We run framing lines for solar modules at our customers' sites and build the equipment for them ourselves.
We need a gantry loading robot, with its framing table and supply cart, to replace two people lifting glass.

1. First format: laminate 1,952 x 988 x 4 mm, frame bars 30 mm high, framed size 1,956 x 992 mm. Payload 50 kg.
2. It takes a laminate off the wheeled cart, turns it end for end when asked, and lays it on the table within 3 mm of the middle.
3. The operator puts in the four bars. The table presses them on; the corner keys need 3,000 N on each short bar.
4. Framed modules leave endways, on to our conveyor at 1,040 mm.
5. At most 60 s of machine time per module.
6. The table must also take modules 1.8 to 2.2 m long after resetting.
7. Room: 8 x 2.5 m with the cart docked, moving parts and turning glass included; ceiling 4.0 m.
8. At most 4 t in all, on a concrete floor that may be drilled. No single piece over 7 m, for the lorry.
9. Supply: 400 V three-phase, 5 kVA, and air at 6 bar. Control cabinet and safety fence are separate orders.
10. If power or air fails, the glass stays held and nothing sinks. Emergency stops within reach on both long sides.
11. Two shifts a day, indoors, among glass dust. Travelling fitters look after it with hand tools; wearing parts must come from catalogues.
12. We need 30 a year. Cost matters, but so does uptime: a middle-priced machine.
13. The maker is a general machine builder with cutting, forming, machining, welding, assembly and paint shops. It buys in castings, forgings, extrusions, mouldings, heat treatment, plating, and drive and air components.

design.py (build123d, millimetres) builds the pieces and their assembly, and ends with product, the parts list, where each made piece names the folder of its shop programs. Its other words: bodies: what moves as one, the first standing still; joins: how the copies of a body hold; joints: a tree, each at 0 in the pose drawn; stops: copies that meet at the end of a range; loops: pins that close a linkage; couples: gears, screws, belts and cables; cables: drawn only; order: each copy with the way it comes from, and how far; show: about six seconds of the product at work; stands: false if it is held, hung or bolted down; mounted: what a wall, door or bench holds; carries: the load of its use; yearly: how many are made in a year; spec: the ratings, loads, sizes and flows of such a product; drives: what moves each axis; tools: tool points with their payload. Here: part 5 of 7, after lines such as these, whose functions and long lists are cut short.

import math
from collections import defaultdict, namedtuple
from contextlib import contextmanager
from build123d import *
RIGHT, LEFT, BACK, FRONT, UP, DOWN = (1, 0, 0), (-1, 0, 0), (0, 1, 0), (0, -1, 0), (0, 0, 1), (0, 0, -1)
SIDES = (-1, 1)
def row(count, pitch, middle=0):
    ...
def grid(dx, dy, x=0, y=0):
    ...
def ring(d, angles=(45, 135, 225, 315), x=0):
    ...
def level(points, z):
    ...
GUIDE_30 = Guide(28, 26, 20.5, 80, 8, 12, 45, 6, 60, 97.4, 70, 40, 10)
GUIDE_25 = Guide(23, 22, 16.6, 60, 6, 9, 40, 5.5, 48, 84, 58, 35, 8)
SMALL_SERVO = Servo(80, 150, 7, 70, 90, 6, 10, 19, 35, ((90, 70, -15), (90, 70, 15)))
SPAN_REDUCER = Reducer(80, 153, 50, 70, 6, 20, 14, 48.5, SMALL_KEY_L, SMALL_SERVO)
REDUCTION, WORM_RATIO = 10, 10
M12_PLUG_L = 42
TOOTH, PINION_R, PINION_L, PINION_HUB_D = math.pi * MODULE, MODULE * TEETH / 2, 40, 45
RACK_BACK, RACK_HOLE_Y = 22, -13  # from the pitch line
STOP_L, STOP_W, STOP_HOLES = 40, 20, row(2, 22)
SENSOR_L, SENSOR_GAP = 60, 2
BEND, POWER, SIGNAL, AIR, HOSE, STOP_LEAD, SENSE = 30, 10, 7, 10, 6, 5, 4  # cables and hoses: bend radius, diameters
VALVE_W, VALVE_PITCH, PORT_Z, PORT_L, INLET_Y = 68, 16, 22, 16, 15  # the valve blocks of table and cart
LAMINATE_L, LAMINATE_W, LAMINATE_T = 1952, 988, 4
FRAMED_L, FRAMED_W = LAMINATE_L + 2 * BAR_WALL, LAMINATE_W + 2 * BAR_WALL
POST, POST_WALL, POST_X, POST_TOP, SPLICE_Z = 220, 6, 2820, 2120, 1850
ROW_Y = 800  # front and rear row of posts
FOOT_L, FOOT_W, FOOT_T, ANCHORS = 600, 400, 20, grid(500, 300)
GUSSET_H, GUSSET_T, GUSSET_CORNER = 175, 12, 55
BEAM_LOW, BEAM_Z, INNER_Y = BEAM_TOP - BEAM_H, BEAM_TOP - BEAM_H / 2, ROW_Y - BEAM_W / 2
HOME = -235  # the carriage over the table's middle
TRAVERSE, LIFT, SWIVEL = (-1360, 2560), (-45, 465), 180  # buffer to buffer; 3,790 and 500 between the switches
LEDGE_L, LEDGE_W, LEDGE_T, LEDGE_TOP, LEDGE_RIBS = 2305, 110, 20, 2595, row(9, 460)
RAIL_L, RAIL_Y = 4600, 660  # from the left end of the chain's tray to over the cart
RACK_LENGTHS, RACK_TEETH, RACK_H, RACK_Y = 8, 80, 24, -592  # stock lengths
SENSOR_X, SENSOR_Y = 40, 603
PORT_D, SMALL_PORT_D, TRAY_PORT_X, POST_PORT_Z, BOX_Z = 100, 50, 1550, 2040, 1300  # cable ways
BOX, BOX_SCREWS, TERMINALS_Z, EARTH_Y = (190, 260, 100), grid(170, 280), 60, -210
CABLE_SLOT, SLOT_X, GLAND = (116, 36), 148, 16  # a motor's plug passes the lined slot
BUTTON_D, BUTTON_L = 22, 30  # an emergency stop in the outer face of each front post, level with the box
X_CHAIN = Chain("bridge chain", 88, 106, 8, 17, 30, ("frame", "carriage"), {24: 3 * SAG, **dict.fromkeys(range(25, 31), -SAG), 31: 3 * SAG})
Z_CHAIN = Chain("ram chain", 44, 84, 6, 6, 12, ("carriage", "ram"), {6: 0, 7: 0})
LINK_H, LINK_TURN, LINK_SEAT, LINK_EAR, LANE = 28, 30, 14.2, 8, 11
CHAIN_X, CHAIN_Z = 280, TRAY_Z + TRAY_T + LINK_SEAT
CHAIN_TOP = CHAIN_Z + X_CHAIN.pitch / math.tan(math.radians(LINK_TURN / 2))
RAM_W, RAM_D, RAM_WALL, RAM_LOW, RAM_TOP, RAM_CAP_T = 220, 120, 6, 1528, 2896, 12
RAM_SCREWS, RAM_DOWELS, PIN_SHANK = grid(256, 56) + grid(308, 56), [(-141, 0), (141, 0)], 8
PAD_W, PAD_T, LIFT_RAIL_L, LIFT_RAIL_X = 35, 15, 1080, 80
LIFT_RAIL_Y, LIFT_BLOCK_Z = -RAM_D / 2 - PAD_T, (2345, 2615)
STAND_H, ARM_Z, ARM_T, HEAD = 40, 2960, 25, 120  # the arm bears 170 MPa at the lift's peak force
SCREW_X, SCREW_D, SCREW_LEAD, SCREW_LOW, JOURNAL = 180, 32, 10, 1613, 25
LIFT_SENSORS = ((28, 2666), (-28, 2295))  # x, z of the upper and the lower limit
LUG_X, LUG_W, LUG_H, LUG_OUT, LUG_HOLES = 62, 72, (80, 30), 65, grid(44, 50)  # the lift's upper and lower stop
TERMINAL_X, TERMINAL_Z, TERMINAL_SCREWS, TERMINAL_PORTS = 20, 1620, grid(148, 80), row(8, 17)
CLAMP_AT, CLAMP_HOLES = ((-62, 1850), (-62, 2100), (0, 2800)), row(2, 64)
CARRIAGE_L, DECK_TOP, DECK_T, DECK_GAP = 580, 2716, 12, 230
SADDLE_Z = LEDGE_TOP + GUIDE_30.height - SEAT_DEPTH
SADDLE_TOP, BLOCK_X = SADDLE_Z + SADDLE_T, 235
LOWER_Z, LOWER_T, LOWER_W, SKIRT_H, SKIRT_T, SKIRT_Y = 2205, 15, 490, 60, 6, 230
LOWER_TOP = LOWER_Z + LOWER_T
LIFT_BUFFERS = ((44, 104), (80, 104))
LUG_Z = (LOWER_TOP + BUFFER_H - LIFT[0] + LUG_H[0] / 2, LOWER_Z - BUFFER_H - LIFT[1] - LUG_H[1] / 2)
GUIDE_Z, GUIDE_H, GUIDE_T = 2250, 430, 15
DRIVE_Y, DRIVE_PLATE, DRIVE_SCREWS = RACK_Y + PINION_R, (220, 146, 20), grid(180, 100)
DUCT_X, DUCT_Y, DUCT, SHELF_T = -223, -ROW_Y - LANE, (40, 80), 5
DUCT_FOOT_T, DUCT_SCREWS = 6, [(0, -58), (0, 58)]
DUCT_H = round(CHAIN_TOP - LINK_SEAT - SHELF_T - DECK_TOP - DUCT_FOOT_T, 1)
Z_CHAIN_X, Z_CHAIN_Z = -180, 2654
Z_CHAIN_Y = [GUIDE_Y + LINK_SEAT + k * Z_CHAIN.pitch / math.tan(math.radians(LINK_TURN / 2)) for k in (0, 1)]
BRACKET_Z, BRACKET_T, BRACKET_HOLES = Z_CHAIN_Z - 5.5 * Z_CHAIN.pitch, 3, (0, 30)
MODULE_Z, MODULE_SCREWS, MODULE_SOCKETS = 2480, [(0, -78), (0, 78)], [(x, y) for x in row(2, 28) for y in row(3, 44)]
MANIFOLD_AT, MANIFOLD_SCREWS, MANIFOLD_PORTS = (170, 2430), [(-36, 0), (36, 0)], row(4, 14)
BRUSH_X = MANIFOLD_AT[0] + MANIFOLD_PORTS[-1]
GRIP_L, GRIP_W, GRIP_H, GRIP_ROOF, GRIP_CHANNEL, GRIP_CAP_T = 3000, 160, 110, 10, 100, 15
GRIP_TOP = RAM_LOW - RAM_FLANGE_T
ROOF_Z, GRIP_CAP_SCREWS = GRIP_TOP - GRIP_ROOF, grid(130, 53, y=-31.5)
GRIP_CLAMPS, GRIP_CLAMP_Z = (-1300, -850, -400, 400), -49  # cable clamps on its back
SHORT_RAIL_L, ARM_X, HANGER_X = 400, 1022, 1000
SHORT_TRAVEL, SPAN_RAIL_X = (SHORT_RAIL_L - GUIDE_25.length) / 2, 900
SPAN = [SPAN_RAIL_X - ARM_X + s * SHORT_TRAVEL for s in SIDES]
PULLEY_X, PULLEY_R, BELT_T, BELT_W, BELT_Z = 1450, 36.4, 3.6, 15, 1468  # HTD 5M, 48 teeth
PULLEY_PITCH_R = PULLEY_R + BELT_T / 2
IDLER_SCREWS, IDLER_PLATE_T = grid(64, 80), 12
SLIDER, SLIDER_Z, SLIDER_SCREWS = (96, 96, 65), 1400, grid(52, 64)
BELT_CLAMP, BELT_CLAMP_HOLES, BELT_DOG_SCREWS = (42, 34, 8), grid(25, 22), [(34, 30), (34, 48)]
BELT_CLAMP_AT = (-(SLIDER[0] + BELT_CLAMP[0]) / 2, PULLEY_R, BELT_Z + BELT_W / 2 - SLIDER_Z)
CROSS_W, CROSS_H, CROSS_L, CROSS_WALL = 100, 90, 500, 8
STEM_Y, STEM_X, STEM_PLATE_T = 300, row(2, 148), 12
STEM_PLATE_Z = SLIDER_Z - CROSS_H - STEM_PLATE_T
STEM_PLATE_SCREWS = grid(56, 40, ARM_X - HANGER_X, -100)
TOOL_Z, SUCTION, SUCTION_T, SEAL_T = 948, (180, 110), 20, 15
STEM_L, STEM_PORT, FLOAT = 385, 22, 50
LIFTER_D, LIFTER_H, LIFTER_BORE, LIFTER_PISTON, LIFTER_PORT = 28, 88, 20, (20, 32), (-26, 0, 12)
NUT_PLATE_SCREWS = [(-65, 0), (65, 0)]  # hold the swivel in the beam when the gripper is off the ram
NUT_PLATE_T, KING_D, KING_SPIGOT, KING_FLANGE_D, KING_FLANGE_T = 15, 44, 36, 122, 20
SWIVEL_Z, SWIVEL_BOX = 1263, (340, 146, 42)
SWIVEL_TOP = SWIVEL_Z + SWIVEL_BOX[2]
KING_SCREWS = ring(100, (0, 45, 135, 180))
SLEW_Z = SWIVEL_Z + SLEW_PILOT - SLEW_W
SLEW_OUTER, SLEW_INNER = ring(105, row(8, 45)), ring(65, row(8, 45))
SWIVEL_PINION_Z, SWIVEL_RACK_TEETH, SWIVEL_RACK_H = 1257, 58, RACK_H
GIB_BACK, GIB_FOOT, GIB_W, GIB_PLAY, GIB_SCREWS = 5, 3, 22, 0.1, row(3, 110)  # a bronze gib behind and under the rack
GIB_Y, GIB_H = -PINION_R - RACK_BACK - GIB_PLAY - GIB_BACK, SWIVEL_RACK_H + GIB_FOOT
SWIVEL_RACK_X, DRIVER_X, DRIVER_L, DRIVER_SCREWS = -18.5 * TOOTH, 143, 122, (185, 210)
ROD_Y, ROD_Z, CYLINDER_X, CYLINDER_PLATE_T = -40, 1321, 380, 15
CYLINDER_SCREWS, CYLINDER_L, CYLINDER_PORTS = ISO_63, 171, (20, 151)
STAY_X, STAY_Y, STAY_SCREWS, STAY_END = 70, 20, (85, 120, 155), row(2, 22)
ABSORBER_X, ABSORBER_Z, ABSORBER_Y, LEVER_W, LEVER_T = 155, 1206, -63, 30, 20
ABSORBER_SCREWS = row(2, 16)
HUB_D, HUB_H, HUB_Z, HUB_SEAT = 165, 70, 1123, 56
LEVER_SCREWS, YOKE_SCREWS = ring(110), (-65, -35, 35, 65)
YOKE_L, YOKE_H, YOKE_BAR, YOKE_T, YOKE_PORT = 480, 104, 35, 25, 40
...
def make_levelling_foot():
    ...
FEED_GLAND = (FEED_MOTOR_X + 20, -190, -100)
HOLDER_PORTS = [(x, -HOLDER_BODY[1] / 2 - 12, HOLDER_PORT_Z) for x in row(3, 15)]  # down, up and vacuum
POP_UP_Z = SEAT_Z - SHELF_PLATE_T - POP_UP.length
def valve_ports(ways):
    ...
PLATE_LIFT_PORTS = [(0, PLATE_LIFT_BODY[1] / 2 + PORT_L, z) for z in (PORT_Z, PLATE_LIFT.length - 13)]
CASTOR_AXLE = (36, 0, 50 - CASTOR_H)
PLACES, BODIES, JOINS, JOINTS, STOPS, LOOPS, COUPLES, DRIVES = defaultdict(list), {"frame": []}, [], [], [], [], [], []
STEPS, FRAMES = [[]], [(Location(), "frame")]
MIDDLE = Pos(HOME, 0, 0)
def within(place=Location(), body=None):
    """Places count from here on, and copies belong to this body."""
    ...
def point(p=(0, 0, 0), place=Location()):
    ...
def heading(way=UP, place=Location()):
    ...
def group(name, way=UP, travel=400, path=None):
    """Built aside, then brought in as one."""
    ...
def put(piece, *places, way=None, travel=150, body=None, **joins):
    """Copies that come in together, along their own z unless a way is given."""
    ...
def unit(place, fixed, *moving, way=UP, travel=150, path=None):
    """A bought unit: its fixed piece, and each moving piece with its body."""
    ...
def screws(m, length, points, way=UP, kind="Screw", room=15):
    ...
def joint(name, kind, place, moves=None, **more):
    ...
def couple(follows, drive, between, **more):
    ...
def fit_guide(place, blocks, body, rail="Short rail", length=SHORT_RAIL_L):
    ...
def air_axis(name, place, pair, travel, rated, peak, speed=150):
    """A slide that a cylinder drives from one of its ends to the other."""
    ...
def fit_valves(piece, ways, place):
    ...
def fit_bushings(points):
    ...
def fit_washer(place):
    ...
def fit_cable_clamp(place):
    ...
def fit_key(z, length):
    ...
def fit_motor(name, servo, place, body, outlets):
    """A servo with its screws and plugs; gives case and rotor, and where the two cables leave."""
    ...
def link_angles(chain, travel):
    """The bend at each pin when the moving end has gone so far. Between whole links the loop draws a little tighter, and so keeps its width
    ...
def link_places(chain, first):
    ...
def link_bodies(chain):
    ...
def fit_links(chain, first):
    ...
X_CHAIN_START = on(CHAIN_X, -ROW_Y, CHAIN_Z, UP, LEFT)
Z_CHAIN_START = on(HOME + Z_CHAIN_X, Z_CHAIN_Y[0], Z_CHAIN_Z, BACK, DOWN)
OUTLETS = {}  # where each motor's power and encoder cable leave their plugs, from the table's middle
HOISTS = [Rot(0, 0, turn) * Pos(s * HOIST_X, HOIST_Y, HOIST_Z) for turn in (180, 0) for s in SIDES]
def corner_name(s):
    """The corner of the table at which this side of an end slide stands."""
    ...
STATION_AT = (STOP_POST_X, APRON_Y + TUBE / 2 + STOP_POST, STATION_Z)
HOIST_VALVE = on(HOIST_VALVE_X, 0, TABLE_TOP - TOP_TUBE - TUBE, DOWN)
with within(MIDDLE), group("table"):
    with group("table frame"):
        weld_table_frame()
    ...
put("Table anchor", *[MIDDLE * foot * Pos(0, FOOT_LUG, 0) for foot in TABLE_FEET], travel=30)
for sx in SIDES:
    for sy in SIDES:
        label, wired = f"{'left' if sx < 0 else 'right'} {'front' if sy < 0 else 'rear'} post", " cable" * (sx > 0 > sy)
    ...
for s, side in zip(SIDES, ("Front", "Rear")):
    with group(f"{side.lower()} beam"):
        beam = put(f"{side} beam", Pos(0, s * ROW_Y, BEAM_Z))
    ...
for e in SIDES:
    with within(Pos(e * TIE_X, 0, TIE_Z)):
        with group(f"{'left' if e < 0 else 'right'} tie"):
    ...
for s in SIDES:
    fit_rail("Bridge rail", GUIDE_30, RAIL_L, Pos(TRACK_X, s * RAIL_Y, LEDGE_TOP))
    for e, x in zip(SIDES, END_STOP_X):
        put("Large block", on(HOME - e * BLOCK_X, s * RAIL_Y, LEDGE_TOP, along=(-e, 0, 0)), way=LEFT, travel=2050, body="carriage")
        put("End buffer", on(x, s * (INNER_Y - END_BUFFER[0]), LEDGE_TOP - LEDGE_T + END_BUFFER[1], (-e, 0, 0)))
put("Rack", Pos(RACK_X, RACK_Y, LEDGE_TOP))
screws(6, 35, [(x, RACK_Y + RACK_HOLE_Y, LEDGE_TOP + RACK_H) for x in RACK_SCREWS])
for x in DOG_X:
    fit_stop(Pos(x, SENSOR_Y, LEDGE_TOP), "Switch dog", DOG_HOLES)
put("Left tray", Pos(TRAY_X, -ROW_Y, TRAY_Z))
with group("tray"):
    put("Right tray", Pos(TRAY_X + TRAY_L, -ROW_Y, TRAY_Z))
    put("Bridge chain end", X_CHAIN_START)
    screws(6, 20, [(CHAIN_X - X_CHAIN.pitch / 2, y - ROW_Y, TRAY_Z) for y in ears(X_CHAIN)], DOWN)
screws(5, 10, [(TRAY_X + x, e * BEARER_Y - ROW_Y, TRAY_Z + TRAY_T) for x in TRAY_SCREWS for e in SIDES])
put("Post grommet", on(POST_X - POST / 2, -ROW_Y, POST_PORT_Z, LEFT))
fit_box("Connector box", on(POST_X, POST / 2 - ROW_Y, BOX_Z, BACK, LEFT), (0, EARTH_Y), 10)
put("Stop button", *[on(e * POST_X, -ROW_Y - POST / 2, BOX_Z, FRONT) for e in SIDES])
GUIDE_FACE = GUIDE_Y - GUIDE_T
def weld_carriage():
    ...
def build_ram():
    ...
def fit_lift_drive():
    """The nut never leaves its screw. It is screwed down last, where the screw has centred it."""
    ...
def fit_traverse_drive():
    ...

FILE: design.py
def fit_carriage_fittings():
    for (x, y), z, way in zip(LIFT_BUFFERS, (LOWER_TOP, LOWER_Z), (UP, DOWN)):
        put("Buffer", on(x, y, z, way), travel=30)
    put("Limit switch", *[Pos(s * SENSOR_X, SENSOR_Y, LEDGE_TOP + STOP_W + SENSOR_GAP) for s in SIDES])
    put("Limit switch", *[on(x, -RAM_D / 2 - STOP_W - SENSOR_GAP, z, FRONT) for x, z in LIFT_SENSORS], travel=70)
    put("Sensor nut", *[Pos(s * SENSOR_X, SENSOR_Y, SADDLE_TOP) for s in SIDES])
    put("Sensor nut", *[on(x, GUIDE_FACE, z, FRONT) for x, z in LIFT_SENSORS])
    with within(on(0, GUIDE_FACE, MODULE_Z, FRONT)):
        put("Input module", Pos())
        screws(5, 30, level(MODULE_SCREWS, 20))
        put("Sensor plug", *[Pos(x, y, 20) for x, y in MODULE_SOCKETS])
    with within(on(MANIFOLD_AT[0], GUIDE_FACE, MANIFOLD_AT[1], FRONT)):
        put("Grease manifold", Pos())
        screws(5, 30, level(MANIFOLD_SCREWS, 20))
    put("Rack brush", on(BRUSH_X, RACK_Y, SADDLE_Z, DOWN), travel=20)
    put("Hose fitting", Pos(BRUSH_X, RACK_Y, SADDLE_TOP), travel=20)
    with within(body="ram"):
        with within(on(LUG_X, RAM_D / 2, LUG_Z[0], BACK)):
            put("Upper lug", Pos(0, 0, PAD_T), travel=90)
            screws(10, 60, level(LUG_HOLES, LUG_OUT))
        for x, z in CLAMP_AT:
            fit_cable_clamp(on(x, RAM_D / 2, z, BACK))
        put("Chain bracket", Pos(-RAM_W / 2, Z_CHAIN_Y[1] + LINK_SEAT + BRACKET_T, BRACKET_Z), way=BACK)
        screws(6, 10, [(-RAM_W / 2 - BRACKET_T, y, BRACKET_Z) for y in BRACKET_HOLES], LEFT)
        with within(on(TERMINAL_X, RAM_D / 2, TERMINAL_Z, BACK, LEFT)):
            put("Valve terminal", Pos())
            screws(5, 30, level(TERMINAL_SCREWS, 20))
            put("Sensor plug", *[on(*p, BACK) for p in TERMINAL_SOCKETS], travel=30)


JACK_Y, CLEAR_LIFT = DRIVE_Y + DRIVE_PLATE[1] / 2 + 28, 10 * Z_CHAIN.pitch
with within(MIDDLE):
    joint("traverse", "slide", on(0, 0, SADDLE_Z, RIGHT), "carriage", range=TRAVERSE, after={"lift": CLEAR_LIFT})
    with within(body="carriage"):
        joint("lift", "slide", Pos(0, 0, LOWER_Z), "ram", range=LIFT)
        with group("carriage with ram", travel=1300):
            with group("carriage frame"):
                weld_carriage()
            with within(body="ram"), group("ram with rails", DOWN, 800):
                build_ram()
            screws(6, 20, [(x, GUIDE_FACE, z) for s in SIDES for high in LIFT_BLOCK_Z for x, z in grid(GUIDE_25.holes, GUIDE_25.holes, s * LIFT_RAIL_X, high)], FRONT)
            fit_lift_drive()
            fit_carriage_fittings()
        screws(8, 22, level([p for x, y in grid(2 * BLOCK_X, 2 * RAIL_Y) for p in grid(GUIDE_30.holes, GUIDE_30.holes, x, y)], SADDLE_TOP))
        fit_traverse_drive()


# ---- Gripper
def fit_span_drive():
    gearing, low = SPAN_REDUCER, BELT_Z - 4 - GRIP_TOP
    with within(Pos(-PULLEY_X, 0, GRIP_TOP)):
        _, sun, carrier = unit(Pos(), "Span reducer", ("Span sun", "span rotor"), ("Span carrier", "span pulley"))
        screws(6, 22, level(ring(gearing.circle), -GRIP_ROOF), DOWN)
        with within(body="span pulley"):
            fit_key(key_z(gearing), gearing.key)
            put("Span pulley", Pos(0, 0, low), way=DOWN)
            fit_washer(on(0, 0, low, DOWN))
        joint("span pulley", "hinge", on(up=DOWN))
        motor, OUTLETS["span"] = fit_motor("Span", SMALL_SERVO, Pos(0, 0, gearing.length), "span rotor", (-90, -90))
    with within(Pos(PULLEY_X, 0, GRIP_TOP)):
        put("Idler plate", Pos())
        put("Washer", *[Pos(x, y, IDLER_PLATE_T) for x, y in IDLER_SCREWS])
        screws(8, 25, level(IDLER_SCREWS, IDLER_PLATE_T + 1.6))
        unit(on(up=DOWN), "Idler axle", ("Idler pulley", "span idler", Pos(0, 0, -low - 23)))
        joint("span idler", "hinge", on(up=DOWN))
    couple("span pulley", "span", ["Span pulley-1", "Belt clamp-1"], belt="Span belt-1", ratio=math.degrees(1 / PULLEY_PITCH_R))
    couple("counter span", "span pulley", ["Belt clamp-2", "Span pulley-1"], belt="Span belt-1", ratio=math.radians(PULLEY_PITCH_R))
    couple("span idler", "span pulley", ["Idler pulley-1", "Span pulley-1"], belt="Span belt-1")
    couple("span rotor", "span pulley", (sun, carrier), ratio=REDUCTION, unit=True)
    # 2.4 N m x 10 x 0.9 on a radius of 38; the belt limits the peak
    DRIVES.append({"joint": "span", "by": motor, "rated": 550, "peak": 800, "speed": 300})


def fit_yoke(s, side):
    put("Hose tee", on(SPREADER_W / 2, s * SPREADER_PORT, SPREADER_Z, RIGHT, (0, 0, s)))
    put("Hose fitting", on(-SPREADER_W / 2, s * SPREADER_PORT, SPREADER_Z, LEFT))
    with group(f"{side} yoke", path=[(0, 60 * s, 0), (0, 0, 100), (0, 2000 * s, 0)]):
        put("Yoke", on(0, s * YOKE_Y + YOKE_T / 2, YOKE_FOOT, FRONT))
        for x, leg in zip(YOKE_LEGS, ("left", "right")):
            cup = f"{leg} {side} cup"
            with within(on(x, s * CUP_Y, YOKE_FOOT, along=(s, 0, 0))):
                put("Cup bar", Pos(), way=DOWN)
                screws(6, 25, [(u, YOKE_Y - CUP_Y, -CUP_BAR_T) for u in CUP_BAR_SCREWS], DOWN, "Sunk screw")
                stem = unit(Pos(), "Cup sleeve", ("Cup stem", cup), travel=80)
                put("Oval cup", Pos(0, 0, CUP_STEM.foot), way=DOWN, body=cup)
                joint(cup, "slide", Pos(), range=[0, CUP_FLOAT], holds_by="load")  # the spring inside the compensator brings it back
            STOPS.extend({"joint": cup, "at": end, "between": stem} for end in (0, CUP_FLOAT))
    screws(8, 45, [(x, s * (YOKE_Y + YOKE_T / 2), SPREADER_Z) for x in SPREADER_SCREWS], (0, s, 0))


def build_swivel():
    put("Swivel housing", Pos(0, 0, SWIVEL_Z))
    unit(Pos(0, 0, SLEW_Z), "Slew outer ring", ("Slew inner ring", "yoke"), way=DOWN)
    screws(5, 16, level(SLEW_OUTER, SLEW_Z + 5.4), DOWN)
    with within(Pos(0, 0, SLEW_Z), "yoke"):
        with group("swivel shaft", DOWN, 100):
            put("Swivel shaft", Pos())
            for z, length in SHAFT_KEYS:
                fit_key(z, length)
        screws(5, 20, level(SLEW_INNER, -10), DOWN)
        pinion = put("Pinion", Pos(0, 0, SHAFT_SEAT))
        fit_washer(Pos(0, 0, SHAFT_SEAT + PINION_L))
    with within(Pos(0, 0, SWIVEL_TOP - GIB_PLAY - GIB_H)):
        put("Rack gib", Pos(0, GIB_Y, 0))
        screws(5, 20, [(x, -SWIVEL_BOX[1] / 2, GIB_H / 2) for x in GIB_SCREWS], FRONT, "Sunk screw")
    with within(Pos(0, 0, SWIVEL_TOP - GIB_PLAY), "swivel rack"):
        teeth = put("Swivel rack", Pos(SWIVEL_RACK_X, -PINION_R, -SWIVEL_RACK_H))
        put("Rack driver", Pos(DRIVER_X, ROD_Y, 0))
        screws(6, 35, [(x, RACK_HOLE_Y - PINION_R, -SWIVEL_RACK_H) for x in DRIVER_SCREWS], DOWN)
    put("Cylinder stay", Pos(STAY_X, STAY_Y, SWIVEL_TOP))
    screws(8, 45, [(x, STAY_Y, SWIVEL_TOP + 30) for x in STAY_SCREWS])
    with within(on(CYLINDER_X, ROD_Y, ROD_Z, RIGHT)):
        put("Cylinder plate", Pos(0, 0, -CYLINDER_PLATE_T))
        screws(8, 30, [(STAY_Y - ROD_Y + y, 0, 0) for y in STAY_END])
        cylinder = unit(Pos(), "Swivel cylinder", ("Swivel piston", "swivel rack"))
        screws(8, 30, level(CYLINDER_SCREWS, -CYLINDER_PLATE_T), DOWN)
        joint("swivel rack", "slide", Pos(), range=[0, math.radians(SWIVEL) * PINION_R])
    with within(Pos(0, 0, HUB_Z), "yoke"):
        with group("swivel hub", DOWN, 100):
            put("Swivel hub", Pos())
            put("Stop lever", Pos(0, 0, HUB_H))
            screws(8, 35, level(LEVER_SCREWS, HUB_H + LEVER_T))
        fit_washer(on(0, 0, HUB_H - HUB_SEAT, DOWN))
        put("Spreader", Pos(0, 0, -YOKE_BAR / 2), way=DOWN)
        screws(10, 55, [(0, y, -YOKE_BAR) for y in YOKE_SCREWS], DOWN)
    for s in SIDES:
        put("Absorber bracket", Pos(s * ABSORBER_X, ABSORBER_Y, SWIVEL_Z), way=FRONT)
        screws(6, 55, [(s * ABSORBER_X + x, ABSORBER_Y, SWIVEL_TOP) for x in ABSORBER_SCREWS])
        put("Shock absorber", on(s * ABSORBER_X, -LEVER_W / 2, ABSORBER_Z, FRONT))
    joint("swivel", "hinge", Pos(0, 0, SLEW_Z), "yoke", range=[0, SWIVEL], after={"lift": CLEAR_LIFT})
    couple("swivel rack", "swivel", teeth + pinion, ratio=math.radians(PINION_R))
    # 1,680 N of pull (1,870 of push) at 6 bar on a radius of 30, less a tenth; throttled to this speed, a 50 kg module brings 13 J to an absorber
    DRIVES.append({"joint": "swivel", "by": cylinder, "rated": 45, "peak": 50, "speed": 45})


def fit_hanger(body):
    with within(Pos(ARM_X, 0, SLIDER_Z)):
        put("Slider", Pos(), way=DOWN)
        screws(6, 60, level(grid(GUIDE_25.holes, GUIDE_25.holes), 9), DOWN)
        screws(6, 55, [(-SLIDER[0] / 2 - BELT_CLAMP[0], y, z) for y, z in BELT_DOG_SCREWS], LEFT)
        arm = put("Cross arm", Pos(0, 0, -CROSS_H / 2), way=DOWN)
        screws(8, 20, level(SLIDER_SCREWS, -CROSS_WALL), DOWN, room=CROSS_H)
    for s, side in zip(SIDES, ("front", "rear")):
        pad = f"{body} {side} pad"
        put("Arm plug", on(ARM_X, s * CROSS_L / 2, SLIDER_Z - CROSS_H / 2, (0, s, 0)), press=arm)
        with within(Pos(HANGER_X, s * STEM_Y, STEM_PLATE_Z + STEM_PLATE_T)):
            put("Stem plate", Pos(0, 0, -STEM_PLATE_T) if s > 0 else on(up=DOWN), way=DOWN)
            screws(6, 20, [(x, s * y, -STEM_PLATE_T) for x, y in STEM_PLATE_SCREWS], DOWN)
            with within(Pos(0, 0, STEM_FOOT - SUCTION_T), pad), group(pad, DOWN, 100):
                plate = put("Suction plate", Pos())
                put("Suction seal", on(up=DOWN), glue=plate)
                put("Seal stop", *[on(x, y, 0, DOWN) for x, y in grid(100, 50)], glue=plate)
            stem = unit(on(STEM_X[0], along=(s, 0, 0)), "Stem sleeve", ("Stem", pad), travel=400)
            lifter = unit(Pos(STEM_X[1], 0, 0), "Lifter barrel", ("Lifter rod", pad), travel=400)
            joint(pad, "slide", Pos(), range=[0, FLOAT], holds_by="load")  # the stems' springs and its weight bring it back
            STOPS.extend({"joint": pad, "at": end, "between": stem} for end in (0, FLOAT))
            # 120 N on the rod's side at 6 bar, less 30 N of the two springs and a tenth
            DRIVES.append({"joint": pad, "by": lifter, "rated": 78, "peak": 90, "speed": 200})


HANGERS = (("span", "right hanger", 0), ("counter span", "left hanger", 180))

with within(MIDDLE, "ram"):
    with group("gripper", path=[(0, 0, -20), (0, -200, 0), (0, 0, 60), (0, -2000, 0)]):
        put("Gripper beam", Pos(0, 0, GRIP_TOP))
        for axis, body, turn in HANGERS:
            with within(Rot(0, 0, turn)):
                fit_guide(on(SPAN_RAIL_X, 0, ROOF_Z, DOWN), [ARM_X - SPAN_RAIL_X], body)
                joint(axis, "slide", on(ARM_X, 0, ROOF_Z, RIGHT), body, range=SPAN)
        fit_span_drive()
        for x in GRIP_CLAMPS:
            fit_cable_clamp(on(x, GRIP_W / 2, GRIP_TOP + GRIP_CLAMP_Z, BACK, UP))
        with group("swivel", DOWN, 200):
            with group("swivel post"):
                king = put("Swivel post", Pos(0, 0, SWIVEL_TOP + KING_FLANGE_T))
                put("Nut plate", Pos(0, 0, ROOF_Z - NUT_PLATE_T), weld=king)
                put("Swivel flange", Pos(0, 0, SWIVEL_TOP), way=DOWN, weld=king)
            with within(Pos(*RAM_DOWELS[1], ROOF_Z - NUT_PLATE_T)):
                put("Diamond pin", Pos())
                put("Nut M8", on(up=DOWN))
            with group("swivel drive", DOWN, 100):
                build_swivel()
            screws(8, 35, level(KING_SCREWS, SWIVEL_TOP + KING_FLANGE_T))
        put("Dowel", Pos(*RAM_DOWELS[0], ROOF_Z - NUT_PLATE_T), way=DOWN, travel=50, press=["Nut plate-1"])
        screws(8, 25, level(NUT_PLATE_SCREWS, GRIP_TOP))
        for axis, body, turn in HANGERS:
            with within(Rot(0, 0, turn) * Pos(ARM_X, 0, SLIDER_Z), body), group(f"{body} dog", DOWN, 100):
                put("Belt dog", Pos())
                with within(on(*BELT_CLAMP_AT, FRONT)):
                    put("Belt clamp", Pos())
                    screws(5, 20, level(BELT_CLAMP_HOLES, BELT_CLAMP[2]))
        put("Span belt", Pos(0, 0, BELT_Z), way="threaded")  # the dogs are clamped to it on the bench, and go in with it
        for axis, body, turn in HANGERS:
            with within(Rot(0, 0, turn)):
                with within(on(GRIP_L / 2, 0, GRIP_TOP, RIGHT)):
                    put("Gripper cap", Pos())
                    screws(5, 25, level(GRIP_CAP_SCREWS, GRIP_CAP_T))
                with within(body=body):
                    fit_hanger(body)
    screws(12, 40, level(RAM_SCREWS, RAM_LOW))
    with within(body="yoke"):
        for s, side in zip(SIDES, ("front", "rear")):
            fit_yoke(s, side)

# ---- Energy chains
with within(link_places(X_CHAIN, X_CHAIN_START)[-1], "carriage"):
    X_CHAIN_END = FRAMES[-1][0]
with within(MIDDLE * Pos(DUCT_X, DUCT_Y, DECK_TOP), "carriage"):
    with group("chain post"):
        sole = put("Duct foot", Pos())
        duct = put("Chain post", Pos(0, 0, DUCT_FOOT_T), weld=sole)
        shelf = put("Chain shelf", Pos(0, 0, DUCT_FOOT_T + DUCT_H), weld=duct)
    screws(8, 20, level(DUCT_SCREWS, DUCT_FOOT_T))
    put("Shelf liner", Pos(0, 0, DUCT_FOOT_T + DUCT_H + SHELF_T), glue=shelf)
for chain, place, body, seat, length in ((X_CHAIN, X_CHAIN_END * Rot(180, 0, 0), "carriage", SHELF_T, 20), (Z_CHAIN, Z_CHAIN_START, "carriage", GUIDE_T, 35),
                                         (Z_CHAIN, link_places(Z_CHAIN, Z_CHAIN_START)[-1], "ram", BRACKET_T, 20)):
    with within(place, body):
        put(f"{chain.name.capitalize()} end", Pos(), way=LEFT, travel=60)
        screws(6, length, [(chain.pitch / 2, y, -LINK_SEAT - seat) for y in ears(chain)], DOWN)
fit_links(X_CHAIN, X_CHAIN_START)
fit_links(Z_CHAIN, Z_CHAIN_START)


# ---- Cart
def profile_screws(points, way):
    """M8 screws through a profile; wide washers bear on the metal beside its slot."""
    put("Wide washer", *[on(*p, way) for p in points], travel=20)
    screws(8, 60, [Vector(p) + Vector(way) * 2 for p in points], way)


def fit_cart_guide(at, inward, hole):
    with within(on(*at, UP, inward)):
        put("Cart guide", on(0, CART_GUIDE[2] / 2, -hole, FRONT), way=UP)
        profile_screws([(-PROFILE, 0, 0)], LEFT)


put("Buffer", *[on(DOCK_STOP_X, s * DOCK_STOP_Y, CART_RAILS[0], RIGHT) for s in SIDES], travel=30)
with group("cart", RIGHT, 2000):
    for s in SIDES:
        y = s * CART_Y
        with group(f"cart {'front' if s < 0 else 'rear'}", (0, s, 0)):
            put("Cart upright", *[Pos(x, y, CASTOR_H) for x in CART_ENDS])
            for rail, z in zip(("low", "middle", "top"), CART_RAILS):
                put(f"Cart {rail} rail", Pos(CART_MIDDLE, y, z), way=FRONT)
            for e in SIDES:
                profile_screws([(CART_MIDDLE + e * CART_L / 2, y, z) for z in CART_RAILS], (e, 0, 0))
            for x in CART_ENDS:
                unit(Pos(x, y, CASTOR_H), "Castor fork", ("Castor wheel", None, on(*CASTOR_AXLE, FRONT, DOWN)), way=DOWN)
    ends = [(x, z) for x in CART_ENDS for z in END_RAILS]
    bearers = [(STAND_X + x, CART_RAILS[0]) for x in STAND_LEGS] + [(x, CART_RAILS[1]) for x in CART_BEARERS]
    rails = put("Cart end rail", *[on(x, 0, z, along=BACK) for x, z in ends], way=RIGHT, travel=60)
    put("Cart bearer", *[on(x, 0, z, along=BACK) for x, z in bearers])
    for s in SIDES:
        outside, inside = s * CART_W / 2, s * (CART_W / 2 - PROFILE)
        profile_screws([(x, outside, z) for x, z in ends + bearers], (0, s, 0))
        put("Cart bumper", on(DOCK_X, outside, CART_RAILS[0] - s * BUMPER_W / 2, (0, 0, s)), way=(0, s, 0), travel=30)
        screws(8, 20, [(DOCK_X + DOCK_SENSOR_X, outside + s * BUMPER_T, CART_RAILS[0])], (0, s, 0), "Sunk screw")
        put("Cart grip", on(GRIP_X, outside, CART_RAILS[2], (0, s, 0)), travel=30)
        profile_screws([(x, inside, CART_RAILS[0]) for x in BUMPER_HOLES] + [(GRIP_X + u, inside, CART_RAILS[2]) for u in GRIP_HOLES], (0, -s, 0))
        fit_cart_guide((CART_ENDS[0], inside, UPRIGHT_GUIDE_Z), (0, -s, 0), CART_GUIDE_HOLES[0])
        fit_cart_guide((CART_GUIDE_X, inside, CART_RAILS[2]), (0, -s, 0), CART_GUIDE_HOLES[1])
        fit_cart_guide((CART_ENDS[1] - PROFILE / 2, s * STEM_Y, END_RAILS[2]), LEFT, CART_GUIDE_HOLES[0])
    with within(Pos(STAND_X, 0, 0)):
        legs, deck = [(x, s * STAND_Y) for x in STAND_LEGS for s in SIDES], STAND_TOP + STAND_PLATE_T
        put("Stand leg", *[Pos(x, y, STAND_LOW) for x, y in legs])
        profile_screws(level(legs, STAND_LOW - PROFILE), DOWN)
        put("Stand rail", *[Pos(0, s * STAND_Y, STAND_TOP - STAND_PROFILE / 2) for s in SIDES])
        with group("stand top"):
            put("Stand plate", Pos(0, 0, STAND_TOP))
            lifter = unit(Pos(0, 0, deck), "Plate cylinder", ("Plate piston", "cart plate"))
            screws(8, 25, level(PLATE_LIFT_SCREWS, STAND_TOP), DOWN)
            fit_bushings([(x, 0, deck) for x in STAND_LEGS])
            fit_valves("Cart valve", 1, on(0, CART_VALVE_Y, deck, along=LEFT))
        screws(8, 80, level(legs, deck))
        with within(body="cart plate"):
            with group("lifting plate", travel=500):
                top = put("Pick plate", Pos(0, 0, PICK_Z))
                put("Guide rod", *[Pos(x, 0, PICK_Z) for x in STAND_LEGS], way=DOWN)
                screws(8, 25, [(x, 0, PICK_Z + PICK_T) for x in STAND_LEGS], kind="Sunk screw")
                put("Pick pad", *[Pos(x, y, PICK_Z + PICK_T) for x, y in PICK_PADS], glue=top)
            screws(8, 20, level(PICK_SCREWS, PICK_Z + PICK_T), kind="Sunk screw")
        air_axis("cart plate", Pos(0, 0, deck), lifter, (0, PLATE_LIFT.stroke), 1060, 1175, 100)
    put("Pick pad", *[Pos(CART_ENDS[0], y, PICK_Z + PICK_T) for y in row(3, STEM_Y)], glue=rails[2:3])
    put("Timber", Pos(TIMBER_X, TIMBER_Y, CART_RAILS[1] + PROFILE / 2))
    put("Coach screw", *[on(x, TIMBER_Y, CART_RAILS[1] - PROFILE / 2, DOWN) for x in CART_BEARERS])
OVER_GUSSET = {s: [(0, 60 * s, 0), (0, 0, 100), (0, FOOT_W * s, 0)] for s in SIDES}
for s in SIDES:
    unit(on(DOCK_X, s * DOCK_Y, CART_RAILS[0], (0, s, 0)), "Plunger sleeve", ("Plunger pin", None), path=OVER_GUSSET[s])
with within(on(DOCK_X + DOCK_SENSOR_X, -DOCK_Y, CART_RAILS[0], FRONT)):
    unit(Pos(0, 0, SENSOR_GAP - DOCK_PLAY), "Limit switch", path=OVER_GUSSET[-1])
    put("Sensor nut", Pos(0, 0, GUSSET_T), travel=60)


# ======== Cables and hoses
CABLES = []


def run(body, radius, *corners):
    """Straight lengths between corners, with a bend of this radius at each."""
    points = [Vector(*p) for p in corners]
    ways = [(b - a).normalized() for a, b in zip(points, points[1:])]
    marks = [(points[0], ways[0])]
    for corner, before, after in zip(points[1:], ways, ways[1:]):
        setback = radius * math.tan(math.radians(before.get_angle(after)) / 2)
        marks += [(corner - before * setback, before), (corner + after * setback, after)]
    marks.append((points[-1], ways[-1]))
    return [[body, point(p), heading(way)] for k, (p, way) in enumerate(marks) if not k or (p - marks[k - 1][0]).length > 1]


def through_chain(chain, first, lane):
    start = FRAMES[-1][0].inverse() * first
    return [[body, point((chain.pitch / 2, lane, 0), place), heading(RIGHT, place)] for body, place in zip(link_bodies(chain), link_places(chain, start))]


def cable(d, *runs, finish="black rubber"):
    CABLES.append({"d": d, "finish": finish, "through": sum(runs, [])})


CLEAR_HOSE, GREY_CABLE = "light grey plastic", "light grey rubber"
UNDER_DECK, BEHIND_RAM = 2691, RAM_D / 2 + 8


def from_base(lane):
    """From the connector box up the post, between two studs, along the beam and through the bridge chain."""
    x, y, tray = POST_X - HOME, lane - ROW_Y, TRAY_PORT_X - HOME
    fixed = run("frame", BEND, (x, POST / 2 - ROW_Y + TERMINALS_Z, BOX_Z + lane), (x, y, BOX_Z + lane), (x, y, POST_PORT_Z), (x - SLOT_X, y, POST_PORT_Z),
                (x - SLOT_X, y, BEAM_LOW + 45), (tray, y, BEAM_LOW + 45), (tray, y, CHAIN_Z), (CHAIN_X - HOME + 30, y, CHAIN_Z))
    return fixed + through_chain(X_CHAIN, X_CHAIN_START, -lane)


def down_duct(lane):
    y = DUCT_Y + lane
    return [(DUCT_X - 40, y, CHAIN_TOP), (DUCT_X, y, CHAIN_TOP), (DUCT_X, y, UNDER_DECK), (-133 - lane, y, UNDER_DECK), (-133 - lane, -700, UNDER_DECK), (Z_CHAIN_X - lane, -560, UNDER_DECK)]


def into_ram_chain(lane, corners):
    x = Z_CHAIN_X - lane
    return run("carriage", BEND, *corners, (x, Z_CHAIN_Y[0], UNDER_DECK), (x, Z_CHAIN_Y[0], UNDER_DECK - BEND)) + through_chain(Z_CHAIN, Z_CHAIN_START, lane)


def to_ram(lane):
    return from_base(lane - LANE) + into_ram_chain(lane, down_duct(lane))


def down_ram(lane):
    x, y, top = Z_CHAIN_X - lane, Z_CHAIN_Y[1], BRACKET_Z + 72
    return [(x, y, top - BEND), (x, y, top), (x, y + 66, top), (x, y + 66, 2400), (-58 - lane, y + 66, 2290), (-58 - lane, y + 66, 2240), (-58 - lane, BEHIND_RAM, 2150)]


def module_plug(k, out):
    """The last corner before a plug of the input module, and the plug."""
    x, z = MODULE_SOCKETS[k]
    return [(x, out, MODULE_Z + z), (x, GUIDE_FACE - 20 - M12_PLUG_L, MODULE_Z + z)]


def terminal_plug(k):
    x, up, out = TERMINAL_SOCKETS[k]
    return TERMINAL_X - x, RAM_D / 2 + out, TERMINAL_Z + up + M12_PLUG_L


def terminal_port(k, z, out=TERMINAL_OUT):
    """A working port of the valve terminal, and the corner below it."""
    x, y = TERMINAL_X + TERMINAL_PORTS[k], RAM_D / 2 + out
    return [(x, y, TERMINAL_Z - 50), (x, y, z)]


with within(MIDDLE):
    LIFT_POWER, LIFT_SIGNAL, BUS, SUPPLY, SPAN_SIGNAL, SPAN_POWER = row(6, LANE)
    power, signal = OUTLETS["traverse"]
    cable(POWER, from_base(2.5 * LANE), run("carriage", BEND, (DUCT_X, 2.5 * LANE - ROW_Y, CHAIN_TOP), (power.X, 2.5 * LANE - ROW_Y, power.Z), power))
    cable(SIGNAL, from_base(3.5 * LANE), run("carriage", BEND, (DUCT_X, 3.5 * LANE - ROW_Y, CHAIN_TOP), (-115, 3.5 * LANE - ROW_Y, signal.Z), (-115, signal.Y, signal.Z), signal))
    for d, lane, end, x in zip((POWER, SIGNAL), (LIFT_POWER, LIFT_SIGNAL), OUTLETS["lift"], (6, -6)):
        start, z = Z_CHAIN_X - lane, ARM_Z + 2 - x
        up = [(start, Z_CHAIN_Y[1], 2445), (start, BEHIND_RAM, 2500), (x, BEHIND_RAM, 2660), (x, BEHIND_RAM, z), (130, BEHIND_RAM, z)]
        last = [(130, 380, z), (130, 380, end.Z), (end.X, 380, end.Z)] if d == POWER else [(115, 360, end.Z), (end.X, 360, end.Z)]
        cable(d, to_ram(lane), run("ram", BEND, *up, *last, end))
    for d, lane, end, z in zip((POWER, SIGNAL), (SPAN_POWER, SPAN_SIGNAL), OUTLETS["span"], (1486, 1474)):
        x, y = -58 - lane, GRIP_W / 2 + 7
        cable(d, to_ram(lane), run("ram", BEND, *down_ram(lane), (x, BEHIND_RAM, 1650), (x, y, 1570), (x, y, z), (end.X, y, z), (end.X, y, 1570), (end.X, end.Y, 1660), end))
    x, y = TERMINAL_X - TERMINAL_INLET, RAM_D / 2 + 45
    cable(AIR, to_ram(SUPPLY), run("ram", BEND, *down_ram(SUPPLY), (-58 - SUPPLY, BEHIND_RAM, 1810), (x, y, 1730), (x, y, TERMINAL_Z + 50)), finish="blue plastic")
    x = Z_CHAIN_X - BUS
    cable(SIGNAL, from_base(BUS - LANE), run("carriage", BEND, *down_duct(BUS), (x, -320, UNDER_DECK), (x, -320, MODULE_Z + 44), *module_plug(2, -320)))
    end = terminal_plug(0)
    cable(SIGNAL, into_ram_chain(BUS, [*module_plug(1, -240)[::-1], (x, -240, MODULE_Z), (x, -240, UNDER_DECK)]),
          run("ram", BEND, *down_ram(BUS), (-58 - BUS, BEHIND_RAM, 1815), (*end[:2], 1740), end))
    tip = LEDGE_TOP + STOP_W + SENSOR_GAP + SENSOR_L
    for s, k in zip(SIDES, (4, 5)):
        x, y, z = 230 + 4 * s, SENSOR_Y - 50 + 6 * s, UNDER_DECK + 4
        cable(SENSE, run("carriage", 14, (s * SENSOR_X, SENSOR_Y, tip), (s * SENSOR_X, SENSOR_Y, z), (s * SENSOR_X, y, z), (x, y, z), (x, -230, z), (x, *module_plug(k, -230)[0][1:]), *module_plug(k, -230)))
    for (x, z), k in zip(LIFT_SENSORS, (3, 0)):
        cable(SENSE, run("carriage", 14, (x, -RAM_D / 2 - STOP_W - SENSOR_GAP - SENSOR_L, z), (x, -260, z), *module_plug(k, -260)))
    for k, along in enumerate(REEDS):
        x, y, z = terminal_plug(k + 1)
        reed, low = (CYLINDER_X + along, ROD_Y + 41, ROD_Z + 15), 1412 + 5 * k
        cable(SENSE, run("ram", 14, (x, y, z), (x, y, z + 20), (x, 145, z + 20), (x, 145, low), (250, 145, low), (250, 145, reed[2]), (reed[0], 145 - 6 * k, reed[2]), reed), finish=GREY_CABLE)
    for k, along in enumerate(CYLINDER_PORTS):
        corner, x = terminal_port(4 + k, 1424 + 8 * k), 232 + 8 * k
        cable(HOSE, run("ram", 20, *corner, (x, *corner[1][1:]), (x, corner[1][1], ROD_Z), (CYLINDER_X + along, corner[1][1] + 8 * k, ROD_Z), (CYLINDER_X + along, ROD_Y + 55, ROD_Z)), finish=CLEAR_HOSE)
    for k, (s, side) in enumerate(zip(SIDES, ("front", "rear"))):
        port, tee, y, z = TERMINAL_X + TERMINAL_PORTS[2 + k], SPREADER_W / 2 + TEE_BRANCH[2], s * SPREADER_PORT, YOKE_FOOT + YOKE_PORT
        cable(HOSE, run("ram", 20, *terminal_port(2 + k, 1340), (port, 230, 1290), (port, 230, 1240)),
              run("yoke", 20, (190, 4 * s, 1140), (150, 4 * s, 1140), (105, 4 * s, SPREADER_Z), (tee, 4 * s, SPREADER_Z), (tee, y - s * TEE_BRANCH[1], SPREADER_Z)), finish=CLEAR_HOSE)
        for x, leg, start in zip(YOKE_LEGS, ("left", "right"), (-SPREADER_W / 2 - 18, SPREADER_W / 2 + TEE_L)):
            cable(HOSE, run("yoke", 20, (start, y, SPREADER_Z), (x, y, SPREADER_Z), (x, y + 20 * s, SPREADER_Z - 15)),
                  run(f"{leg} {side} cup", 20, (x, s * (CUP_Y - STEM_PORT - 8), z), (x, s * (CUP_Y - STEM_PORT), z)), finish=CLEAR_HOSE)
    for e, body in ((-1, "left hanger"), (1, "right hanger")):
        x, leave, seat = e * (HANGER_X + STEM_X[0]), e * (GRIP_CLAMPS[-1] + 40), STEM_PLATE_Z + STEM_PLATE_T
        top, low, lifter = seat + PLATE_STEM.port, seat + LIFTER_PORT[2], e * (HANGER_X + STEM_X[1] + LIFTER_PORT[0])
        for s, side, k, z in zip(SIDES, ("front", "rear"), HANGER_PORTS[e], (1440, 1447)):
            y, middle = 130 + 20 * s, top + FLOAT / 2
            cable(HOSE, run("ram", 20, *terminal_port(k, z), (leave, GRIP_W / 2 + 5, z), (leave, 320, z)),
                  run(body, 20, (x - e * 40, 320, z), (x - e * 40, y, z), (x, y, middle), (x, s * 190, middle)),
                  run(f"{body} {side} pad", 20, (x, s * (STEM_Y - STEM_PORT - 8), top), (x, s * (STEM_Y - STEM_PORT), top)), finish=CLEAR_HOSE)
            z += 14
            cable(HOSE, run("ram", 20, *terminal_port(k, z, LIFTER_OUT), (leave, GRIP_W / 2 + 5, z), (leave, 320, z)),
                  run(body, 20, (x - e * 50, 320, z), (x - e * 50, y, z), (x - e * 50, y, low), (x + e * 30, y, low), (x + e * 30, s * STEM_Y, low), (lifter, s * STEM_Y, low)), finish=CLEAR_HOSE)
    nipple = (LIFT_RAIL_Y - GUIDE_25.height + 8, LIFT_BLOCK_Z[1] + GUIDE_25.length / 2 + 8)
    for x, last in zip(MANIFOLD_PORTS, ([(-LIFT_RAIL_X, *nipple)], [(LIFT_RAIL_X, *nipple)], [(SCREW_X + 12, -70, LOWER_TOP + 6), (SCREW_X + 12, -38, LOWER_TOP + 6)])):
        x, y, z = MANIFOLD_AT[0] + x, GUIDE_FACE - 10, UNDER_DECK + 2 + x / 3
        across = [(last[0][0], y, z)] if len(last) == 1 else []
        cable(SENSE, run("carriage", 12, (x, y, MANIFOLD_AT[1] + 27), (x, y, z), *across, (*last[0][:2], z), *last), finish=CLEAR_HOSE)  # grease
    y = GUIDE_FACE - 10
    cable(HOSE, run("carriage", 18, (BRUSH_X, y, MANIFOLD_AT[1] + 27), (BRUSH_X, y, UNDER_DECK + 4), (BRUSH_X, RACK_Y, UNDER_DECK + 4), (BRUSH_X, RACK_Y, SADDLE_TOP + 18)), finish=CLEAR_HOSE)


def into_table_box(lead):
    """The last two points of one of the table's leads."""
    x, z, _ = TABLE_LEADS[lead]
    return [(x, y, PANEL_PORT_Z + z) for y in (770, SIDE_FACE + TERMINALS_Z)]


def valve_inlets(ways):
    """Where the air hose and the lead of a valve block end."""
    end = -valve_length(ways) / 2
    return ("air", AIR, (end - PORT_L, -INLET_Y, PORT_Z), CLEAR_HOSE), ("bus", SIGNAL, (end - M12_PLUG_L, INLET_Y, PORT_Z), GREY_CABLE)


def lay_slide_hoses(body, s):
    """From one side of an end slide's valves to its holder, rest, pop-up and pusher."""
    def side(*corners):
        return [(x, s * y, z) for x, y, z in corners]

    low, rest = SLIDE_TOP + PORT_Z, f"{corner_name(s)} rest"
    ports = [(SLIDE_VALVES_X + x, VALVE_W / 2 + PORT_L, low) for x in valve_ports(SLIDE_WAYS)]
    for k, (port, (u, v, w)) in enumerate(zip(ports, HOLDER_PORTS)):
        x, y, z, lane, middle = REST_X + 20 - 8 * k, REST_Y + v - 20 - 6 * k, HOLDER_Z + w, 148 + 6 * k, HOLDER_Z + w + REST.stroke / 2
        cable(SENSE, run(body, 14, *side(port, (port[0], lane, low), (x, lane, low), (x, lane, middle), (x, 176, middle))),
              run(rest, 14, *side((x, 252, z), (x, y, z), (HOLDER_X + u, y, z), (HOLDER_X + u, REST_Y + v, z))), finish=CLEAR_HOSE)
    for k, (port, v) in enumerate(zip(ports[3:], REST_PORTS)):
        end, lane = REST_X - REST_W / 2 - PORT_L, 266 - 8 * k
        cable(HOSE, run(body, 18, *side(port, (port[0], lane, low), (end - 20 - 8 * k, lane, low), (end - 20 - 8 * k, REST_Y + v, low), (end, REST_Y + v, low))), finish=CLEAR_HOSE)
    for port, (u, v, w) in zip(ports[5:], POP_UP_PORTS[::s]):
        x, y = ROLLER_X + u, ROLLER_Y + s * v
        cable(HOSE, run(body, 20, *side(port, (port[0], y, low), (x, y, low), (x, y, POP_UP_Z + w))), finish=CLEAR_HOSE)
    port, x, y, z, under = ports[7], PUSHER_AT[0] + PUSHER_PORT[0], PUSHER_AT[1] - PUSHER_PORT[2], PUSHER_AT[2], SEAT_Z - SHELF_PLATE_T - HOSE
    cable(HOSE, run(body, 20, *side(port, (port[0], 250, low), (port[0], 250, under), (port[0], 440, under), (x + 30, y, under), (x + 30, y, z), (x, y, z))), finish=CLEAR_HOSE)


UNDER_ARMS = 238  # leads cross the table below the lowered cradle
with within(MIDDLE):
    for k, (d, kind, end, side) in enumerate(zip((POWER, SIGNAL), ("power", "signal"), OUTLETS["end"], OUTLETS["side"])):
        y, z, x = 82 - 12 * k, end.Z - 35, -125 + 14 * k
        cable(d, run("frame", BEND, end, (end.X, end.Y, z), (end.X, 215, z), (-1600, 215, z), (-1300, y, z), (x, y, z), (x, 500, z), *into_table_box(f"end {kind}")), finish=GREY_CABLE)
        cable(d, run("frame", BEND, side, (side.X, side.Y, PANEL_PORT_Z), (side.X, 400, PANEL_PORT_Z), *into_table_box(f"side {kind}")), finish=GREY_CABLE)
    x, y, z = FEED_X + FEED_GLAND[0], -FEED_Y - FEED_GLAND[2], FEED_Z + FEED_GLAND[1]
    cable(SIGNAL, run("conveyor", BEND, (x, y, z), (x, y, 745), (x - 100, 0, 745), (60, 0, 745), (60, 100, 745), (60, 100, 700)),
          run("frame", BEND, (60, 260, 370), (60, 500, 370), *into_table_box("feed")), finish=GREY_CABLE)
    x, y, z = Vector(STATION_AT) + (0, STATION[2] / 2, -STATION[1] / 2 - 16)
    cable(STOP_LEAD, run("frame", 20, (x, y, z), (x, y, 350), (x, 700, 350), (-300, 700, 350), (-300, 700, UNDER_ARMS), (-110, 700, UNDER_ARMS), *into_table_box("stop")), finish=GREY_CABLE)
    for e, end, body in ((-1, "left", "end clamp"), (1, "right", "end counter clamp")):
        for k, (kind, d, (u, v, w), finish) in enumerate(valve_inlets(SLIDE_WAYS)):
            y, x, z, drop = 165 - 15 * k, TABLE_LEADS[f"{end} {kind}"][0], SLIDE_TOP + w, SLIDE_VALVES_X - 150
            fixed = run("frame", BEND, *into_table_box(f"{end} {kind}")[::-1], (x, 680, UNDER_ARMS), (x, y, UNDER_ARMS), (e * 300, y, UNDER_ARMS), (e * 390, y, 395), (e * 470, y, 365))
            with within(Rot(0, 0, 90 - 90 * e)):
                cable(d, fixed, run(body, BEND, (drop, e * y, 560), (drop, e * y, 615), (drop, v, z), (SLIDE_VALVES_X + u, v, z)), finish=finish)
        with within(Rot(0, 0, 90 - 90 * e)):
            for s in SIDES:
                lay_slide_hoses(body, s)
    for k, (kind, d, inlet, finish) in enumerate(valve_inlets(HOIST_WAYS)):
        end, x = (HOIST_VALVE * Pos(*inlet)).position, TABLE_LEADS[f"hoist {kind}"][0]
        cable(d, run("frame", BEND, *into_table_box(f"hoist {kind}")[::-1], (x, 300, PANEL_PORT_Z - 20), (x - 36, 120, end.Z), (x - 36, end.Y, end.Z), end), finish=finish)
    for place in HOISTS:
        for k, port in enumerate(HOIST_PORTS):
            (x, y, z), low = (place * Pos(*port)).position, HOIST_Z + HOIST_PORTS[0][2] + 8 * k
            s, way = math.copysign(1, y), 2 * (x > 0) + k
            valve, down = Vector(HOIST_VALVE.position) + (valve_ports(HOIST_WAYS)[way], s * (VALVE_W / 2 + PORT_L), -PORT_Z), [(x, y - 24 * s, z), (x, y - 24 * s, low)] * k
            cable(HOSE, run("frame", 20, (x, y, z), *down, (x, s * 520, low), (valve.X, s * 340, low), (valve.X, s * 220, valve.Z), valve), finish=CLEAR_HOSE)
    for s, side, body in ((-1, "front", "side clamp"), (1, "rear", "side counter clamp")):
        with within(Rot(0, 0, 90 * s)):
            x, (y, z), (w, h, _) = FENCE_Y + FENCE_T / 2 + PORT_Z, JUNCTION_AT, JUNCTION
            for e in SIDES:
                eye, out = e * (FENCE_END + 17), e * (FENCE_END + 30)
                cable(SENSE, run(body, 12, (FENCE_Y - EYE_INSET, eye, EYE_Z), (FENCE_Y - EYE_INSET, eye, EYE_Z - 20), (x, out, z), (x, out, z - JUNCTION_GLAND), (x, y + e * (w / 2 + 10), z - JUNCTION_GLAND)), finish=GREY_CABLE)
            hung = run(body, 18, (x, y - JUNCTION_GLAND, z - h / 2 - 10), (x, y - JUNCTION_GLAND, 690), (*FENCE_LEAD_AT, 690), (*FENCE_LEAD_AT, 520))
        x = -s * 140
        past = [(x, -200, 390), (x, -100, 280), (x, 400, 280)] if s < 0 else [(x, 330, 390), (-60, 330, 390), (-60, 500, 390)]
        cable(STOP_LEAD, hung, run("frame", 20, (x, s * 450, 360), (x, s * 400, 390), *past, *into_table_box(f"{side} fence")), finish=GREY_CABLE)
y, deck = POST / 2 - ROW_Y, STAND_TOP + STAND_PLATE_T
for (kind, d, (u, v, w), finish), (a, b, c) in zip(valve_inlets(1), CART_OUTLETS):
    x, z = POST_X - a, deck + w
    cable(d, run("frame", BEND, (x, y + c, BOX_Z + b - M12_PLUG_L), (x, y + c, z), (x, CART_VALVE_Y - v, z), (STAND_X - u, CART_VALVE_Y - v, z)), finish=finish)

with within(Pos(STAND_X, 0, deck)):
    (rise, fall), (near, far) = PLATE_LIFT_PORTS, about(CART_VALVE_Y, VALVE_W + 2 * PORT_L)
    cable(HOSE, run("frame", 20, (0, near, PORT_Z), rise), finish=CLEAR_HOSE)
    cable(HOSE, run("frame", 20, (0, far, PORT_Z), (0, far + 25, PORT_Z), (0, far + 25, fall[2]), fall), finish=CLEAR_HOSE)
with within(PLACES["Table connector box"][0]):
    x, y = TABLE_EARTH
    cable(5, run("frame", 15, (BOX[0] / 2 - 1, y + 90, 15), (x, y + 90, 15), (x, y + 50, 4), (x, y + 22, 4)), finish="#8fb832 rubber")
with within(PLACES["Connector box"][0]):
    cable(5, run("frame", 15, (0, 1 - BOX[1] / 2, 15), (0, -155, 15), (0, -175, 4), (0, EARTH_Y + 22, 4)), finish="#8fb832 rubber")
button, terminals, wall = BUTTON_L - POST / 2 - ROW_Y, POST / 2 - ROW_Y + TERMINALS_Z, POST / 2 - ROW_Y + 8
x, y, z, slot = POST_X + STOP_LEAD_X, -ROW_Y, BEAM_LOW + 60, POST_X - SLOT_X + 10
cable(STOP_LEAD, run("frame", 20, (-POST_X, button, BOX_Z), (-POST_X, y, BOX_Z), (-POST_X, y, z), (TRAY_PORT_X, y - 65, z), (slot, y, z), (slot, y, POST_PORT_Z + 10),
                     (x, y, POST_PORT_Z + 10), (x, y, BOX_Z), (x, terminals, BOX_Z)), finish=GREY_CABLE)
x = POST_X - STOP_LEAD_X
cable(STOP_LEAD, run("frame", 20, (POST_X, button, BOX_Z), (POST_X, button + 10, BOX_Z), (x, button + 30, BOX_Z), (x, terminals, BOX_Z)), finish=GREY_CABLE)
x, z = DOCK_X + DOCK_SENSOR_X, CART_RAILS[0]
cable(SENSE, run("frame", 14, (x, DOCK_PLAY - DOCK_Y - SENSOR_GAP - SENSOR_L, z), (x, wall, z), (POST_X - 60, wall, z), (POST_X - 60, wall, BOX_Z - BOX[1] / 2 + 1)))
with within(MIDDLE):
    x, y, z = Vector(STATION_AT) + (0, STATION[2] / 2, -STATION[1] / 2 - 16)
    cable(STOP_LEAD, run("frame", 20, (-x, -y, z), (-x, -y, UNDER_ARMS), (-x, 700, UNDER_ARMS), (110, 700, UNDER_ARMS), *into_table_box("front stop")), finish=GREY_CABLE)


# ======== The working cycle
def glide(axis, chain, start, end, seconds, **others):
    """A move of one axis in steps of a link, with its chain rolling along and other axes going from one value to another."""
    low, high = sorted((start, end))
    marks = sorted({start, end, *(mark for mark in range(0, math.ceil(high), 2 * chain.pitch) if mark > low)}, reverse=end < start)
    moves, rest = [], link_angles(chain, 0)
    for before, travel in zip(marks, marks[1:]):
        links = {link_bodies(chain)[n]: link_angles(chain, travel)[n - 1] - rest[n - 1] for n in range(1, chain.links + 1) if n not in chain.sag}
        along = {name.replace("_", " "): a + (b - a) * (travel - start) / (end - start) for name, (a, b) in others.items()}
        moves.append({"move": {axis: travel, **along, **links}, "seconds": max(0.08, seconds * (travel - before) / (end - start)), "steady": True})
    return moves


def floating(kind, start, end):
    return {each["name"]: (start, end) for each in JOINTS if each["name"].endswith(kind)}


def all_of(kind, value):
    return dict.fromkeys(floating(kind, 0, value), value)


# The cart's plate lifts a laminate out of its guides. The robot takes it to the table, turns it end for end on the yoke's cups, and lays it on the lowered belts and the rests.
# The holders keep it in place while the fences press the long bars on, and then let go. The end clamps drive the short bars' corner keys
# into the long bars, with the rests sliding under the glass, and the pushers press the four corners square.
# Belts and rollers lift the framed module over the seats and run it out to the left, between the posts, on to the line.
OVER_CART, AT_GLASS, PRESS = PICK_X - HOME, PICK_Z + PICK_T + PICK_PAD_H + PLATE_LIFT.stroke + LAMINATE_T - TOOL_Z, 10
AT_SEATS = GLASS_Z + LAMINATE_T - TOOL_Z
END_SHUT, SIDE_SHUT, PUSHED = SEAT_X - SEAT_WALL - FRAMED_L / 2, FENCE_Y - SEAT_WALL - FRAMED_W / 2, PUSHER_AT[1] - PUSHER_ROD - PICK_PAD_H - FRAMED_W / 2
END_OPEN, SIDE_OPEN = 40, -60
SHOW = [*glide("lift", Z_CHAIN, 0, CLEAR_LIFT, 0.35, conveyor=(0, -HOIST.stroke)),
        {"move": {"end clamp": END_OPEN, "side clamp": SIDE_OPEN}, "seconds": 0.3},
        *glide("traverse", X_CHAIN, 0, OVER_CART, 1.2, span=(0, PICK_REACH - HANGER_X), cart_plate=(0, PLATE_LIFT.stroke)),
        *glide("lift", Z_CHAIN, CLEAR_LIFT, AT_GLASS, 0.3),
        *glide("lift", Z_CHAIN, AT_GLASS, AT_GLASS - PRESS, 0.1, **floating(("pad", "cup"), 0, PRESS)),
        *glide("lift", Z_CHAIN, AT_GLASS - PRESS, AT_GLASS, 0.1, **floating(("pad", "cup"), PRESS, 0)),
        *glide("lift", Z_CHAIN, AT_GLASS, CLEAR_LIFT, 0.3),
        *glide("traverse", X_CHAIN, OVER_CART, 0, 1.2, cart_plate=(PLATE_LIFT.stroke, 0), **floating("rest", 0, REST.stroke)),
        {"move": all_of("pad", FLOAT), "seconds": 0.15},
        {"move": {"swivel": SWIVEL}, "seconds": 0.8},
        {"move": all_of("pad", 0), "seconds": 0.15},
        *glide("lift", Z_CHAIN, CLEAR_LIFT, AT_SEATS, 0.4),
        {"move": all_of("holder", HOLDER.stroke), "seconds": 0.15},
        *glide("lift", Z_CHAIN, AT_SEATS, CLEAR_LIFT, 0.4),
        {"move": {"side clamp": SIDE_SHUT}, "seconds": 0.25},
        {"move": all_of("holder", 0), "seconds": 0.1},
        {"move": {"end clamp": END_SHUT}, "seconds": 0.35},
        {"move": all_of("pusher", PUSHED), "seconds": 0.1},
        {"move": all_of("pusher", 0), "seconds": 0.1},
        {"move": {"end clamp": END_OPEN}, "seconds": 0.2},
        {"move": {"side clamp": SIDE_OPEN}, "seconds": 0.2},
        {"move": {"conveyor": 0, **all_of("pop-up", POP_UP.stroke), **all_of("rest", 0)}, "seconds": 0.3},
        {"move": {"feed drum": 1800, "swivel": 0}, "seconds": 0.9, "steady": True}]


def copies(name, piece):
    return [place * piece for place in PLACES[name]]


if __name__ == "__main__":
    assembly = Compound(children=[
        *copies("Table sill", make_table_sill()),  # Table sill
        *copies("Table leg", make_table_leg()),  # Table leg
        *copies("Table beam", make_table_beam()),  # Table beam
        *copies("Foot pad", make_foot_pad()),  # Foot pad
        *copies("Sill cap", make_sill_cap()),  # Sill cap
        *copies("Top tube cap", make_top_tube_cap()),  # Top tube cap
        *copies("Table cross beam", make_table_cross_beam()),  # Table cross beam
        *copies("Table spine", make_table_spine()),  # Table spine
        *copies("Drive pad", make_drive_pad()),  # Drive pad
        *copies("End rail pad", make_end_rail_pad()),  # End rail pad
        *copies("Bush plate", make_bush_plate()),  # Bush plate
        *copies("Apron sill", make_apron_sill()),  # Apron sill
        *copies("Apron beam", make_apron_beam()),  # Apron beam
        *copies("Outrigger", make_outrigger()),  # Outrigger
        *copies("Table pad", make_table_pad()),  # Table pad
        *copies("Front panel", make_front_panel()),  # Front panel
        *copies("Hoist shelf", make_hoist_shelf()),  # Hoist shelf
        *copies("Rear panel", make_rear_panel()),  # Rear panel
        *copies("Stop post", make_stop_post()),  # Stop post
        *copies("Post plug", make_post_plug()),  # Post plug
        *copies("Levelling foot", make_levelling_foot()),  # Levelling foot
        *copies("End rail", make_end_rail()),  # End rail
        *copies("Small block", make_small_block()),  # Small block
        *copies("Stop block", make_stop_block()),  # Stop block
        *copies("Switch dog", make_switch_dog()),  # Switch dog
